Subject: Bellows vacuum suction cup for food robots

Hello,

We supply gripping tools to builders of food pick-and-place robots. They need a bellows vacuum suction cup for raw and frozen food. The pieces are wet and uneven, and they lie at slightly different heights. We expect to take 5,000 cups a year.

The lip is to be 51 mm across, the size our gripping layouts use. At -40 kPa the cup must hold 32.4 N straight down and 21.4 N sideways. The heaviest piece is 1.65 kg, held still with a safety factor of two. With that piece hanging, the cup should draw it up at least 20 mm by itself, clear of its neighbours. It must also settle on faces 10 degrees out of level.

The cup screws into a female 1/4-18 NPT port (ASME B1.20.1), and our fitters carry 21 mm spanners. Cups stand at 65 mm centres, so nothing may be wider than 60 mm. Keep the length, thread included, under 95 mm and the mass under 75 g, because the arms move fast. The air passage must be at least 8 mm wide throughout.

Product can be at -25 °C, and the tools are washed at up to 90 °C. Everything must be fit for food contact. A torn-off scrap must be easy to see and must trip the line's metal detector. Line staff should be able to renew a worn cup by hand within a minute, with no small items to drop into the food.

We are aiming at 20 dollars for a complete cup and 8 dollars for each renewal once it wears. We know you as a small moulding and turning shop. Please plan on one simple mould set, and on one person at a bench for assembly.

Regards,
Purchasing, gripping tools

## Design

**What the food and the robot ask of the cup**

The holding case is 32.4 N down at -40 kPa. Half of that is the working load: 16.2 N / 9.81 = 1.65 kg. The side case is 21.4 N at the lip. A face 10 degrees out of level differs in height by 51 × tan 10° = 9 mm across the lip. At 5,000 a year, the shop makes about 20 cups a working day.

**Decisions**

1. **Two pieces, because only the rubber wears.** Bonding the rubber to its metal thread would save a joint, but every worn lip would then scrap a fitting. That works against the 8 dollar renewal. A hose clamp would allow changes, but it adds a dirt trap and a loose item. So a silicone bellows snaps over a stainless fitting, which stays in the robot's tool.

2. **Two folds above the lip.** With the upper fold alone, only about 15.5 mm would lie between lip plane and crest (7.5 + 8.0), and the walls take part of that. This is too little for a 20 mm lift. A third fold like the lower one adds 16.3 mm and brings the length to 101 mm, over the limit of 95. Two folds put the upper crest 31.8 mm above the lip plane, and the whole cup is 85.1 mm long.

3. **Folds wide enough to stay shut under load.** The vacuum closes a fold over roughly its mean diameter. For the lower fold that is (27.2 + 47.8) / 2 = 37.5 mm, so 1,104 mm² × 0.04 MPa = 44 N against a pull of 32.4 N. A 40 mm crest would give 35 N and leave only 3 N to bend the rubber. The upper crest is 54.2 mm, so the lower fold can close beneath it, and it still fits the 60 mm width.

4. **Stout waists, thin crests, stiff cone.** The waists carry the outside air pressure, so they are about 3 mm thick. Below the large cone, the walls thin to about 1.5 mm beside the crests, which act as hinges. Bending stiffness goes with thickness cubed, so an even 3 mm wall would be eight times as stiff there. The large cone thickens from about 2.5 mm to over 4 mm toward the neck and keeps its shape while the folds shut.

5. **A lip that follows wet, uneven food.** The lip thins from its root to 1.4 mm where its dome begins, then to a 0.3 mm edge with a 0.5 mm flat land. Vacuum inside the land presses it down with up to 1,963 mm² × 0.04 MPa = 79 N. Holding 21.4 N sideways then needs a friction of at least 0.27. With the 1.65 kg piece hanging, only 79 - 16 = 63 N is left, which needs 0.34.

6. **Pads so that wet folds let go.** Six low domes stand under each fold, 0.55 mm high on the lower and 0.65 mm on the upper. They keep the closed faces from clinging when the vacuum is released.

7. **Blue silicone with a little iron in it.** Nitrile stiffens in deep cold, and many polyurethanes suffer in hot washing. Silicone stays soft at -25 °C and withstands 90 °C. I choose 40 Shore A. The colour shows a scrap to the eye, and the iron shows it to the detector.

8. **A neck that seals along the whole spigot.** The socket is moulded 0.9 mm smaller than the spigot on each side. At the 13 mm stem the rubber stretches 0.9 / 5.6 = 16%. With a modulus of about 1.5 MPa and a thick-ring factor of 1.9, it grips at about 0.13 MPa, three times the vacuum. No O-ring is needed as long as a third of that grip outlasts the hot washes, which is to be tested. The rubber ends 0.3 mm short of the nose's end, so there is no deep pocket for food. A 5 mm cove inside can be wiped with a finger.

9. **A snap that hands can work.** The 16 mm collar stretches the 11.2 mm throat by 43%. A 20 degree lead-in eases it on, and the collar's back is rounded to 1 mm so that it does not cut the rubber on the way off. The 11 mm nose enters the throat freely and guides the cup straight. The throat is 0.5 mm longer than the room between collar and hexagon, so no gap opens there.

10. **A stainless 316 fitting from hexagon bar.** A plastic thread could shed chips that the detector misses. Round bar would need milled flats, so 13/16 inch hexagon bar serves the price and also takes the 21 mm spanner. The hexagon is 5 mm high; at 10 mm it would add 12 g and bring the cup to 76 g, over the limit.

11. **A 9 mm bore.** This clears the required 8 mm and leaves about 1 mm of wall under the thread at the tip. A 10 mm bore would halve that wall. The side load bends the thread near the port with 21.4 N × 75 mm / 102 mm³ = 16 MPa, which is small for this steel. I set the tightening limit at 13 N m, which gives 64 MPa of shear at the 11.7 mm relief. Together they make √(16² + 3 × 64²) = 112 MPa, under the 170 MPa at which 316L yields.

**Making**

- *Bellows:* transfer moulded in a ridged core, two side halves and a top plate with the socket pin. The core forms the whole sealing face and the pin the whole socket, so no seam crosses a seal. Three sprues feed the thick neck. The cup is stripped off the core by hand, and its 21 mm waists stretch about 2.3 times to pass the ridge. A collapsing core would avoid this but does not suit one simple mould set.
- *Fitting:* sawn from drawn hexagon bar, turned from the thread end and then the spigot end, tumbled and passivated. The flats stay as drawn. A rounded relief lets the threading tool run out.
- *Bought in:* silicone compound, bar and food-grade thread tape. The cup has no cable or hose of its own; vacuum arrives through the port.

**Assembly and service**

1. Trim, post-cure and wash the bellows. Deburr and wash the fitting.
2. Hold the fitting by its hexagon.
3. Wet the spigot. Grip the bellows by its stiff cone, which leaves the neck free to swell, and push it straight on until it snaps and the hexagon lies on the neck. Neither piece needs turning to a position.
4. Try the cup under vacuum on a smooth plate.
5. Tape the thread and tighten it into the port.
6. To renew a worn bellows, pull it straight off by hand. The fitting stays in place.

**Check against the brief**

- 51 mm lip and 1/4-18 NPT thread: met.
- 21 mm spanner: met, 20.64 mm across flats.
- 32.4 N at -40 kPa: to be tested. I estimate that the lower fold pulls open at about 35 N, which is a thin margin. If it opens sooner, the lower crest must be wider.
- 1.65 kg with a factor of two: to be tested, as it rests on the same pull. In a lift at 1 g the same factor leaves only 0.82 kg.
- 21.4 N sideways: to be tested on wet food, where friction may fall below 0.34. The lip then needs gripping ribs, which aren't in the model yet.
- 20 mm lift with 1.65 kg hanging: to be tested; estimated at 25 mm. At the full 32.4 N it drops to about 13 mm.
- 10 degrees out of level: to be tested.
- Uneven pieces at different heights: the folds have 27.4 mm of travel, but the seal on such food is to be tested.
- Width under 60 mm: 54.2 mm at rest; the bulge with the folds shut is to be tested.
- Length under 95 mm: met, 85.1 mm.
- Mass under 75 g: met, 64.3 g.
- 8 mm air passage: met, 9 mm at the narrowest.
- -25 to 90 °C: met by both materials, as silicone serves from about -50 to 200 °C and the steel beyond 90 °C and -25 °C alike. The neck's grip after hot washes is to be tested.
- Food contact and detection of scraps: to be tested on the chosen compound.
- No small items to drop: met, as a change handles only the bellows.
- One mould set and one person at a bench: met for the mould; the bench work is to be tested. At 5,000 a year, 8 h / 20 leaves 24 minutes a cup, against which moulding and bench work must be timed.
- Change by hand within a minute: to be tested. I estimate 35 to 60 N to push on and 65 to 85 N to pull off.
- 20 and 8 dollars: not costed. The reusable fitting, hexagon bar and hand-stripped mould serve these aims, but material, tooling and labour must be priced before release.

Besides these tests, one risk and one limit remain. The snap that comes off by hand can also peel off when wet, at an estimated 60 N sideways, so a hard scrape may remove the cup. The buyer must say how hard cups get knocked; if harder than that, the collar must be larger. The soft folds also need vacuum to stay shut: at -10 kPa the lower one closes with only about 11 N, so heavy pieces need the deeper vacuum.

design.py (build123d, millimetres) builds the pieces and their assembly, and ends with product, the parts list, where each made piece names the folder of its shop programs. Its other words: bodies: what moves as one, the first standing still; joins: how the copies of a body hold; joints: a tree, each at 0 in the pose drawn; holds_by: the pair that keeps a setting, or hand, or load; order: each copy with the way it comes from, and how far; show: about six seconds of the product at work; stands: false if it is held, hung or bolted down; mounted: what a wall, door or bench holds; flexes: a piece that bends as the hinge; part_of: the larger machine; carries: the load of its use; yearly: how many are made in a year; spec: the ratings, loads, sizes and flows of such a product; turn: leaves its place by turning; tools: tool points with their payload.

FILE: design.py
"""Bellows suction cup for food, 51 mm: a silicone body snapped over a stainless 1/4 NPT fitting."""
from math import atan, ceil, cos, degrees, radians, sin, tan

from build123d import *


# Bellows, outside. Heights from the lip plane, slopes from level.
BELLOWS_H = 65
NECK_D = 28.5  # as moulded; the spigot swells it by about 1 mm
NECK_EDGE_R = 0.3
NECK_BLEND_R = 10
UPPER_CREST_D = 54.2
LOWER_CREST_D = 47.8
CREST_R = 1.5
WAIST_D = 27.2
WAIST_R = 1.1
LOWER_WAIST_Z = 7.5
UPPER_CONE_SLOPE = 50
LOWER_CONE_SLOPE = 40
FOLD_SLOPE = 25  # underside of both folds, and root of the lip
LIP_D = 51
LIP_DOME_D = 39.5  # outside this the lip curves down to its edge
LIP_EDGE = 0.3

# Domed pads under the folds keep them from clinging when shut: pitch circle, diameter, height.
PADS = 6
UPPER_PAD = (42, 4.7, 0.65)
LOWER_PAD = (40, 3.7, 0.55)

# Bellows, inside. Stout waists bear the vacuum; thin crests hinge, so that the folds stay pinched and round at the full pull.
WAIST_WALL = 2.8
CREST_WALL = 1.2
CONE_WALL_LOW = 2.4  # the large cone keeps its shape while the folds shut
CONE_WALL_HIGH = 4.5
ROOF_R = 5  # a cove between cone and roof, which a finger wipes clean
GULLET_R = 0.8  # inside the crests
LIP_WALL = 1.4  # where the dome begins
LIP_LAND = 0.5  # flat sealing edge
GRIP = 0.9  # a side: the socket is the spigot's shape, moulded smaller by 10% of the neck's wall, and seals from end to end
NIP = 0.5  # the throat is this much longer than the room between collar and hexagon, so no gap opens there

# Fitting. Heights from the underside of the hexagon.
HEX_AF = 25.4 * 13 / 16  # drawn hexagon bar, for a 13/16 inch or 21 mm spanner
HEX_D = 22  # over its turned corners
HEX_H = 5
HEX_FACE_D = 20.2
HEX_CHAMFER = 0.5
FLATS = 6
BORE_D = 9
BORE_BREAK = 0.1

# Male taper pipe thread 1/4-18 NPT, ASME B1.20.1.
NPT_LENGTH = 15.1
NPT_PITCH = 25.4 / 18
NPT_TAPER = 1 / 16  # on the diameter
NPT_E0 = 12.126
NPT_DEPTH = 0.76 * NPT_PITCH  # within the standard's limits
NPT_ANGLE = 60
TIP_D = 10.8
RELIEF_D = 11.7
RELIEF_W = 1.5  # run-out for the threading tool
RELIEF_R = 0.75  # leaves no corner for dirt

# Spigot.
PILOT_D, PILOT_L = 14.5, 2
STEM_D, STEM_L = 13, 5
COLLAR_D, COLLAR_L = 16, 1.6
NOSE_D, NOSE_L = 11, 1.5  # enters the throat freely and keeps the cup straight
LEAD_IN = 20  # degrees from the axis
LEAD_OUT = 80  # the collar's back
LEAD_IN_R = 2  # at both ends of the lead-in
LEAD_OUT_R = 1  # the throat rolls over it when the cup is pulled off
SPIGOT_R = 0.5  # no edge may cut the rubber
NOSE_R = 0.3
INLET_CHAMFER = 0.2

# Travel of the folds.
STROKE = 27.4
TILT = 15  # each way
SHOWN = 0.8

# Ratings at -40 kPa.
VACUUM_BAR = -0.4
LEAST_BORE = 8  # clear passage for the air
PULL_N = 32.4  # the most that the cup holds; weight and acceleration together may take half of it
SHEAR_N = 21.4
PAYLOAD_KG = 1.65  # at rest, with that factor of 2; the same factor leaves 0.82 kg in a lift of 1 g, and 0.41 kg at 3 g


def rise(crest_d, slope):
    """Height between a waist and the crest next to it."""
    run = (crest_d - WAIST_D) / 2 - CREST_R - WAIST_R
    return run * tan(radians(slope)) + (CREST_R + WAIST_R) / cos(radians(slope))


def major_d(z):
    """Diameter over the thread's crests at a height on the fitting."""
    return NPT_E0 + NPT_DEPTH + (TIP_Z - z) * NPT_TAPER


LOWER_CREST_Z = LOWER_WAIST_Z + rise(LOWER_CREST_D, FOLD_SLOPE)
UPPER_WAIST_Z = LOWER_CREST_Z + rise(LOWER_CREST_D, LOWER_CONE_SLOPE)
UPPER_CREST_Z = UPPER_WAIST_Z + rise(UPPER_CREST_D, FOLD_SLOPE)
TIP_Z = HEX_H + NPT_LENGTH
COLLAR_Z = -PILOT_L - STEM_L
LEAD_IN_Z = COLLAR_Z - COLLAR_L
NOSE_Z = LEAD_IN_Z - (COLLAR_D - NOSE_D) / 2 / tan(radians(LEAD_IN)) - NOSE_L
ROOF_Z = BELLOWS_H + NOSE_Z + NOSE_R  # only the nose's rounding stands out, which leaves no pocket on the food side
FLANK = tan(radians(NPT_ANGLE / 2))
ROOT_FLAT = NPT_PITCH / 2 - NPT_DEPTH * FLANK
THREAD_TOP_Z = TIP_Z - (major_d(TIP_Z) - TIP_D) / 2
THREAD_END_Z = HEX_H + RELIEF_W + NPT_DEPTH * FLANK
RUN_OUT_Z = HEX_H + RELIEF_W - ROOT_FLAT

SPIGOT = [  # radius and height of its corners, from the nose up
    (NOSE_D / 2, NOSE_Z),
    (NOSE_D / 2, NOSE_Z + NOSE_L),
    (COLLAR_D / 2, LEAD_IN_Z),
    (COLLAR_D / 2, COLLAR_Z - (COLLAR_D - STEM_D) / 2 / tan(radians(LEAD_OUT))),
    (STEM_D / 2, COLLAR_Z),
    (STEM_D / 2, -PILOT_L - (PILOT_D - STEM_D) / 2),
    (PILOT_D / 2, -PILOT_L),
    (PILOT_D / 2, 0),
]
SPIGOT_RADII = [NOSE_R, LEAD_IN_R, LEAD_IN_R, LEAD_OUT_R, SPIGOT_R, SPIGOT_R, SPIGOT_R, SPIGOT_R]
SOCKET = [(NOSE_D / 2 - GRIP, ROOF_Z)] + [
    (r - GRIP, BELLOWS_H + z - (NIP if LEAD_IN_Z <= z <= COLLAR_Z else 0)) for r, z in SPIGOT[1:]
]


def wall(centre, offset, slope):
    """A sloping wall as point and angle: the line that passes offset above a centre (below, if negative)."""
    return (centre[0] - offset * sin(radians(slope)), centre[1] + offset * cos(radians(slope))), slope


def wall_through(p, q):
    return p, degrees(atan((q[1] - p[1]) / (q[0] - p[0])))


def meet(first, second):
    """The corner of two walls."""
    ((r1, z1), a), ((r2, z2), b) = first, second
    along = ((r2 - r1) * sin(radians(b)) - (z2 - z1) * cos(radians(b))) / sin(radians(b - a))
    return r1 + along * cos(radians(a)), z1 + along * sin(radians(a))


def at_diameter(line, d):
    return meet(line, ((d / 2, 0), 90))


def walls(depth):
    """Lip, lower underside, lower cone, upper underside and upper cone, at a depth under the skin."""
    lower_waist = (WAIST_D / 2 + WAIST_R, LOWER_WAIST_Z)
    lower_crest = (LOWER_CREST_D / 2 - CREST_R, LOWER_CREST_Z)
    upper_crest = (UPPER_CREST_D / 2 - CREST_R, UPPER_CREST_Z)
    return [
        wall(lower_waist, -WAIST_R - depth, -FOLD_SLOPE),
        wall(lower_crest, depth - CREST_R, FOLD_SLOPE),
        wall(lower_crest, CREST_R - depth, -LOWER_CONE_SLOPE),
        wall(upper_crest, depth - CREST_R, FOLD_SLOPE),
        wall(upper_crest, CREST_R - depth, -UPPER_CONE_SLOPE),
    ]


def corners(sketch, *points):
    return [sketch.vertices().sort_by_distance((*p, 0))[0] for p in points]


def make_bellows():
    skin, stout, thin = walls(0), walls(WAIST_WALL), walls(CREST_WALL)
    dome, under_dome = at_diameter(skin[0], LIP_DOME_D), at_diameter(walls(LIP_WALL)[0], LIP_DOME_D)
    neck_foot, neck_top = at_diameter(skin[4], NECK_D), (NECK_D / 2, BELLOWS_H)
    lower_gullet, upper_gullet = meet(thin[1], thin[2]), meet(thin[3], walls(CONE_WALL_LOW)[4])
    cove = meet(walls(CONE_WALL_HIGH)[4], ((0, ROOF_Z), 0))
    # Lip and folds thin outward from the waists; the cone thickens toward the neck.
    thin_ends = (under_dome, lower_gullet, lower_gullet, upper_gullet)
    lining = [wall_through(at_diameter(root, WAIST_D), end) for root, end in zip(stout, thin_ends)]
    lining.append(wall_through(upper_gullet, cove))
    outer = [meet(a, b) for a, b in zip(skin, skin[1:])]  # waist, crest, waist, crest
    inner = [meet(a, b) for a, b in zip(lining, lining[1:])]
    lip_edge = [(LIP_D / 2 - LIP_LAND, 0), (LIP_D / 2, 0), (LIP_D / 2, LIP_EDGE)]
    with BuildPart() as bellows:
        with BuildSketch(Plane.XZ) as section:
            with BuildLine():
                Polyline(dome, *outer, neck_foot, neck_top, *SOCKET[::-1], cove, *inner[::-1], under_dome)
                TangentArc(under_dome, lip_edge[0], tangent=Vector(under_dome) - Vector(inner[0]))
                Polyline(*lip_edge)
                TangentArc(dome, lip_edge[-1], tangent=Vector(dome) - Vector(outer[0]))
            make_face()
            fillet(corners(section, *outer[0::2]), WAIST_R)
            fillet(corners(section, *outer[1::2]), CREST_R)
            fillet(corners(section, *inner[0::2]), WAIST_R + WAIST_WALL)
            fillet(corners(section, *inner[1::2]), GULLET_R)
            fillet(corners(section, cove), ROOF_R)
            fillet(corners(section, neck_foot), NECK_BLEND_R)
            fillet(corners(section, neck_top), NECK_EDGE_R)
            for corner, radius in zip(SOCKET[1:], SPIGOT_RADII[1:]):  # the edge at the roof stays square, to seal at the very nose
                fillet(corners(section, corner), radius)
        revolve(axis=Axis.Z)
        # A ring of pads under each fold, rooted in the wall.
        for underside, (circle_d, pad_d, pad_h) in ((skin[1], LOWER_PAD), (skin[3], UPPER_PAD)):
            ball_r = (pad_d**2 / 4 + pad_h**2) / (2 * pad_h)
            (r, z), _ = wall(at_diameter(underside, circle_d), ball_r - pad_h, FOLD_SLOPE)
            with BuildPart(mode=Mode.PRIVATE) as pad:
                Sphere(ball_r, rotation=(90, 0, 90))
                split(bisect_by=Plane.XY.offset(pad_h + CREST_WALL / 2 - ball_r), keep=Keep.BOTTOM)
            with Locations((0, 0, z)), PolarLocations(r, PADS):
                add(pad.part, rotation=(0, -FOLD_SLOPE, 0))
    return bellows.part


def make_fitting():
    head = [(HEX_FACE_D / 2, 0), (HEX_D / 2, HEX_CHAMFER), (HEX_D / 2, HEX_H - HEX_CHAMFER), (HEX_FACE_D / 2, HEX_H)]
    nipple = [
        (RELIEF_D / 2, HEX_H),
        (RELIEF_D / 2, HEX_H + RELIEF_W),
        (major_d(THREAD_END_Z) / 2, THREAD_END_Z),
        (major_d(THREAD_TOP_Z) / 2, THREAD_TOP_Z),
        (TIP_D / 2, TIP_Z),
    ]
    bore = [
        (BORE_D / 2 + BORE_BREAK, TIP_Z),
        (BORE_D / 2, TIP_Z - BORE_BREAK),
        (BORE_D / 2, NOSE_Z + INLET_CHAMFER),
        (BORE_D / 2 + INLET_CHAMFER, NOSE_Z),
    ]
    with BuildPart() as fitting:
        with BuildSketch(Plane.XZ) as section:
            Polygon(*SPIGOT, *head, *nipple, *bore, align=None)
            for corner, radius in zip(SPIGOT, SPIGOT_RADII):
                fillet(corners(section, corner), radius)
            fillet(corners(section, *nipple[:2]), RELIEF_R)
        revolve(axis=Axis.Z)
        # Spanner flats.
        with BuildSketch():
            Circle(HEX_D)
            RegularPolygon(HEX_AF / 2, FLATS, major_radius=False, mode=Mode.SUBTRACT)
        extrude(amount=HEX_H, mode=Mode.SUBTRACT)
        high = 1.04 * NPT_DEPTH
        wide = ROOT_FLAT / 2 + high * FLANK
        for turn in range(ceil((TIP_Z - RUN_OUT_Z) / NPT_PITCH)):
            z = RUN_OUT_Z + turn * NPT_PITCH
            root = major_d(z) / 2 - NPT_DEPTH
            with BuildLine(mode=Mode.PRIVATE) as path:
                Helix(NPT_PITCH, NPT_PITCH, root, center=(0, 0, z), cone_angle=-degrees(atan(NPT_TAPER / 2)))
            with BuildSketch(Plane.XZ):
                Polygon((root, z + ROOT_FLAT / 2), (root, z - ROOT_FLAT / 2), (root + high, z - wide), (root + high, z + wide), align=None)
            sweep(path=path.line, is_frenet=True, mode=Mode.SUBTRACT)
    return fitting.part


if __name__ == "__main__":
    assembly = Compound(children=[
        Location((0, 0, 0)) * make_bellows(),  # Bellows-1
        Location((0, 0, BELLOWS_H)) * make_fitting(),  # Fitting-1
    ])

product = {
    "name": "Bellows suction cup 51 mm, 1/4 NPT",
    "yearly": 5000,
    "part_of": "food pick-and-place robot",
    "pieces": {
        # A food-grade compound of 40 Shore A with a little iron in it, so that detectors find it
        "Bellows": {"folder": "bellows", "material": "silicone", "finish": "#0f82dc plastic"},
        "Fitting": {"folder": "fitting", "material": "stainless steel 316", "finish": "stainless steel"},  # 316L
    },
    "bodies": {"lip": ["Bellows-1"], "neck": ["Fitting-1"]},
    # At a friction of 0.18 to 0.42 the neck goes on with 35 to 60 N, and holds 65 to 85 N, twice the full pull.
    # A worn bellows is pulled straight off by hand, and the fitting stays in the tool.
    "joins": [["Fitting-1", "Bellows-1", "snap"]],
    "joints": [{"name": "folds", "type": "turn-slide", "on": "lip", "moves": "neck", "flexes": "Bellows-1", "holds_by": "load",
                "at": [0, 0, (LOWER_CREST_Z + UPPER_WAIST_Z) / 2], "axis": [0, 0, -1], "about": [0, 1, 0],
                "range": {"slide": [0, STROKE], "turn": [-TILT, TILT]}}],
    "tools": [{"on": "Bellows-1", "at": [0, 0, 0], "payload_kg": PAYLOAD_KG}],
    "carries": [{"on": ["Bellows-1"], "newtons": PULL_N}],
    "stands": False,
    "mounted": ["Fitting-1"],
    # The fitting is held by its hexagon, and the bellows is pushed on by its stiff cone, so that the neck is free to swell.
    "order": [{"put": ["Fitting-1"]}, {"put": ["Bellows-1"], "from": [0, 0, -1], "travel": 2 - NOSE_Z}],
    "show": [
        {"move": {"folds.turn": SHOWN * TILT}, "seconds": 1},  # the folds take up an error of angle
        {"move": {"folds.turn": -SHOWN * TILT}, "seconds": 1.2},
        {"move": {"folds.turn": 0}, "seconds": 0.6},
        {"move": {"folds.slide": SHOWN * STROKE}, "seconds": 1.2},  # vacuum on
        {"move": {"folds.slide": SHOWN * STROKE}, "seconds": 0.7},  # held
        {"move": {"folds.slide": 0}, "seconds": 1.3},  # vented
    ],
    "spec": {
        "size": [UPPER_CREST_D, UPPER_CREST_D, BELLOWS_H + TIP_Z],
        "grams": 64.3,
        "mates": [["Fitting-1", "1/4 NPT"]],
        "loads": [{"on": "Bellows-1", "newtons": PULL_N, "way": [0, 0, -1], "at": [0, 0, 0]},
                  {"on": "Bellows-1", "newtons": SHEAR_N, "way": [1, 0, 0], "at": [0, 0, 0]}],
        "flows": [{"of": "air", "bar": VACUUM_BAR, "in": [0, 0, 1], "out": [0, 0, BELLOWS_H + TIP_Z - 1], "bore": LEAST_BORE}],
    },
}
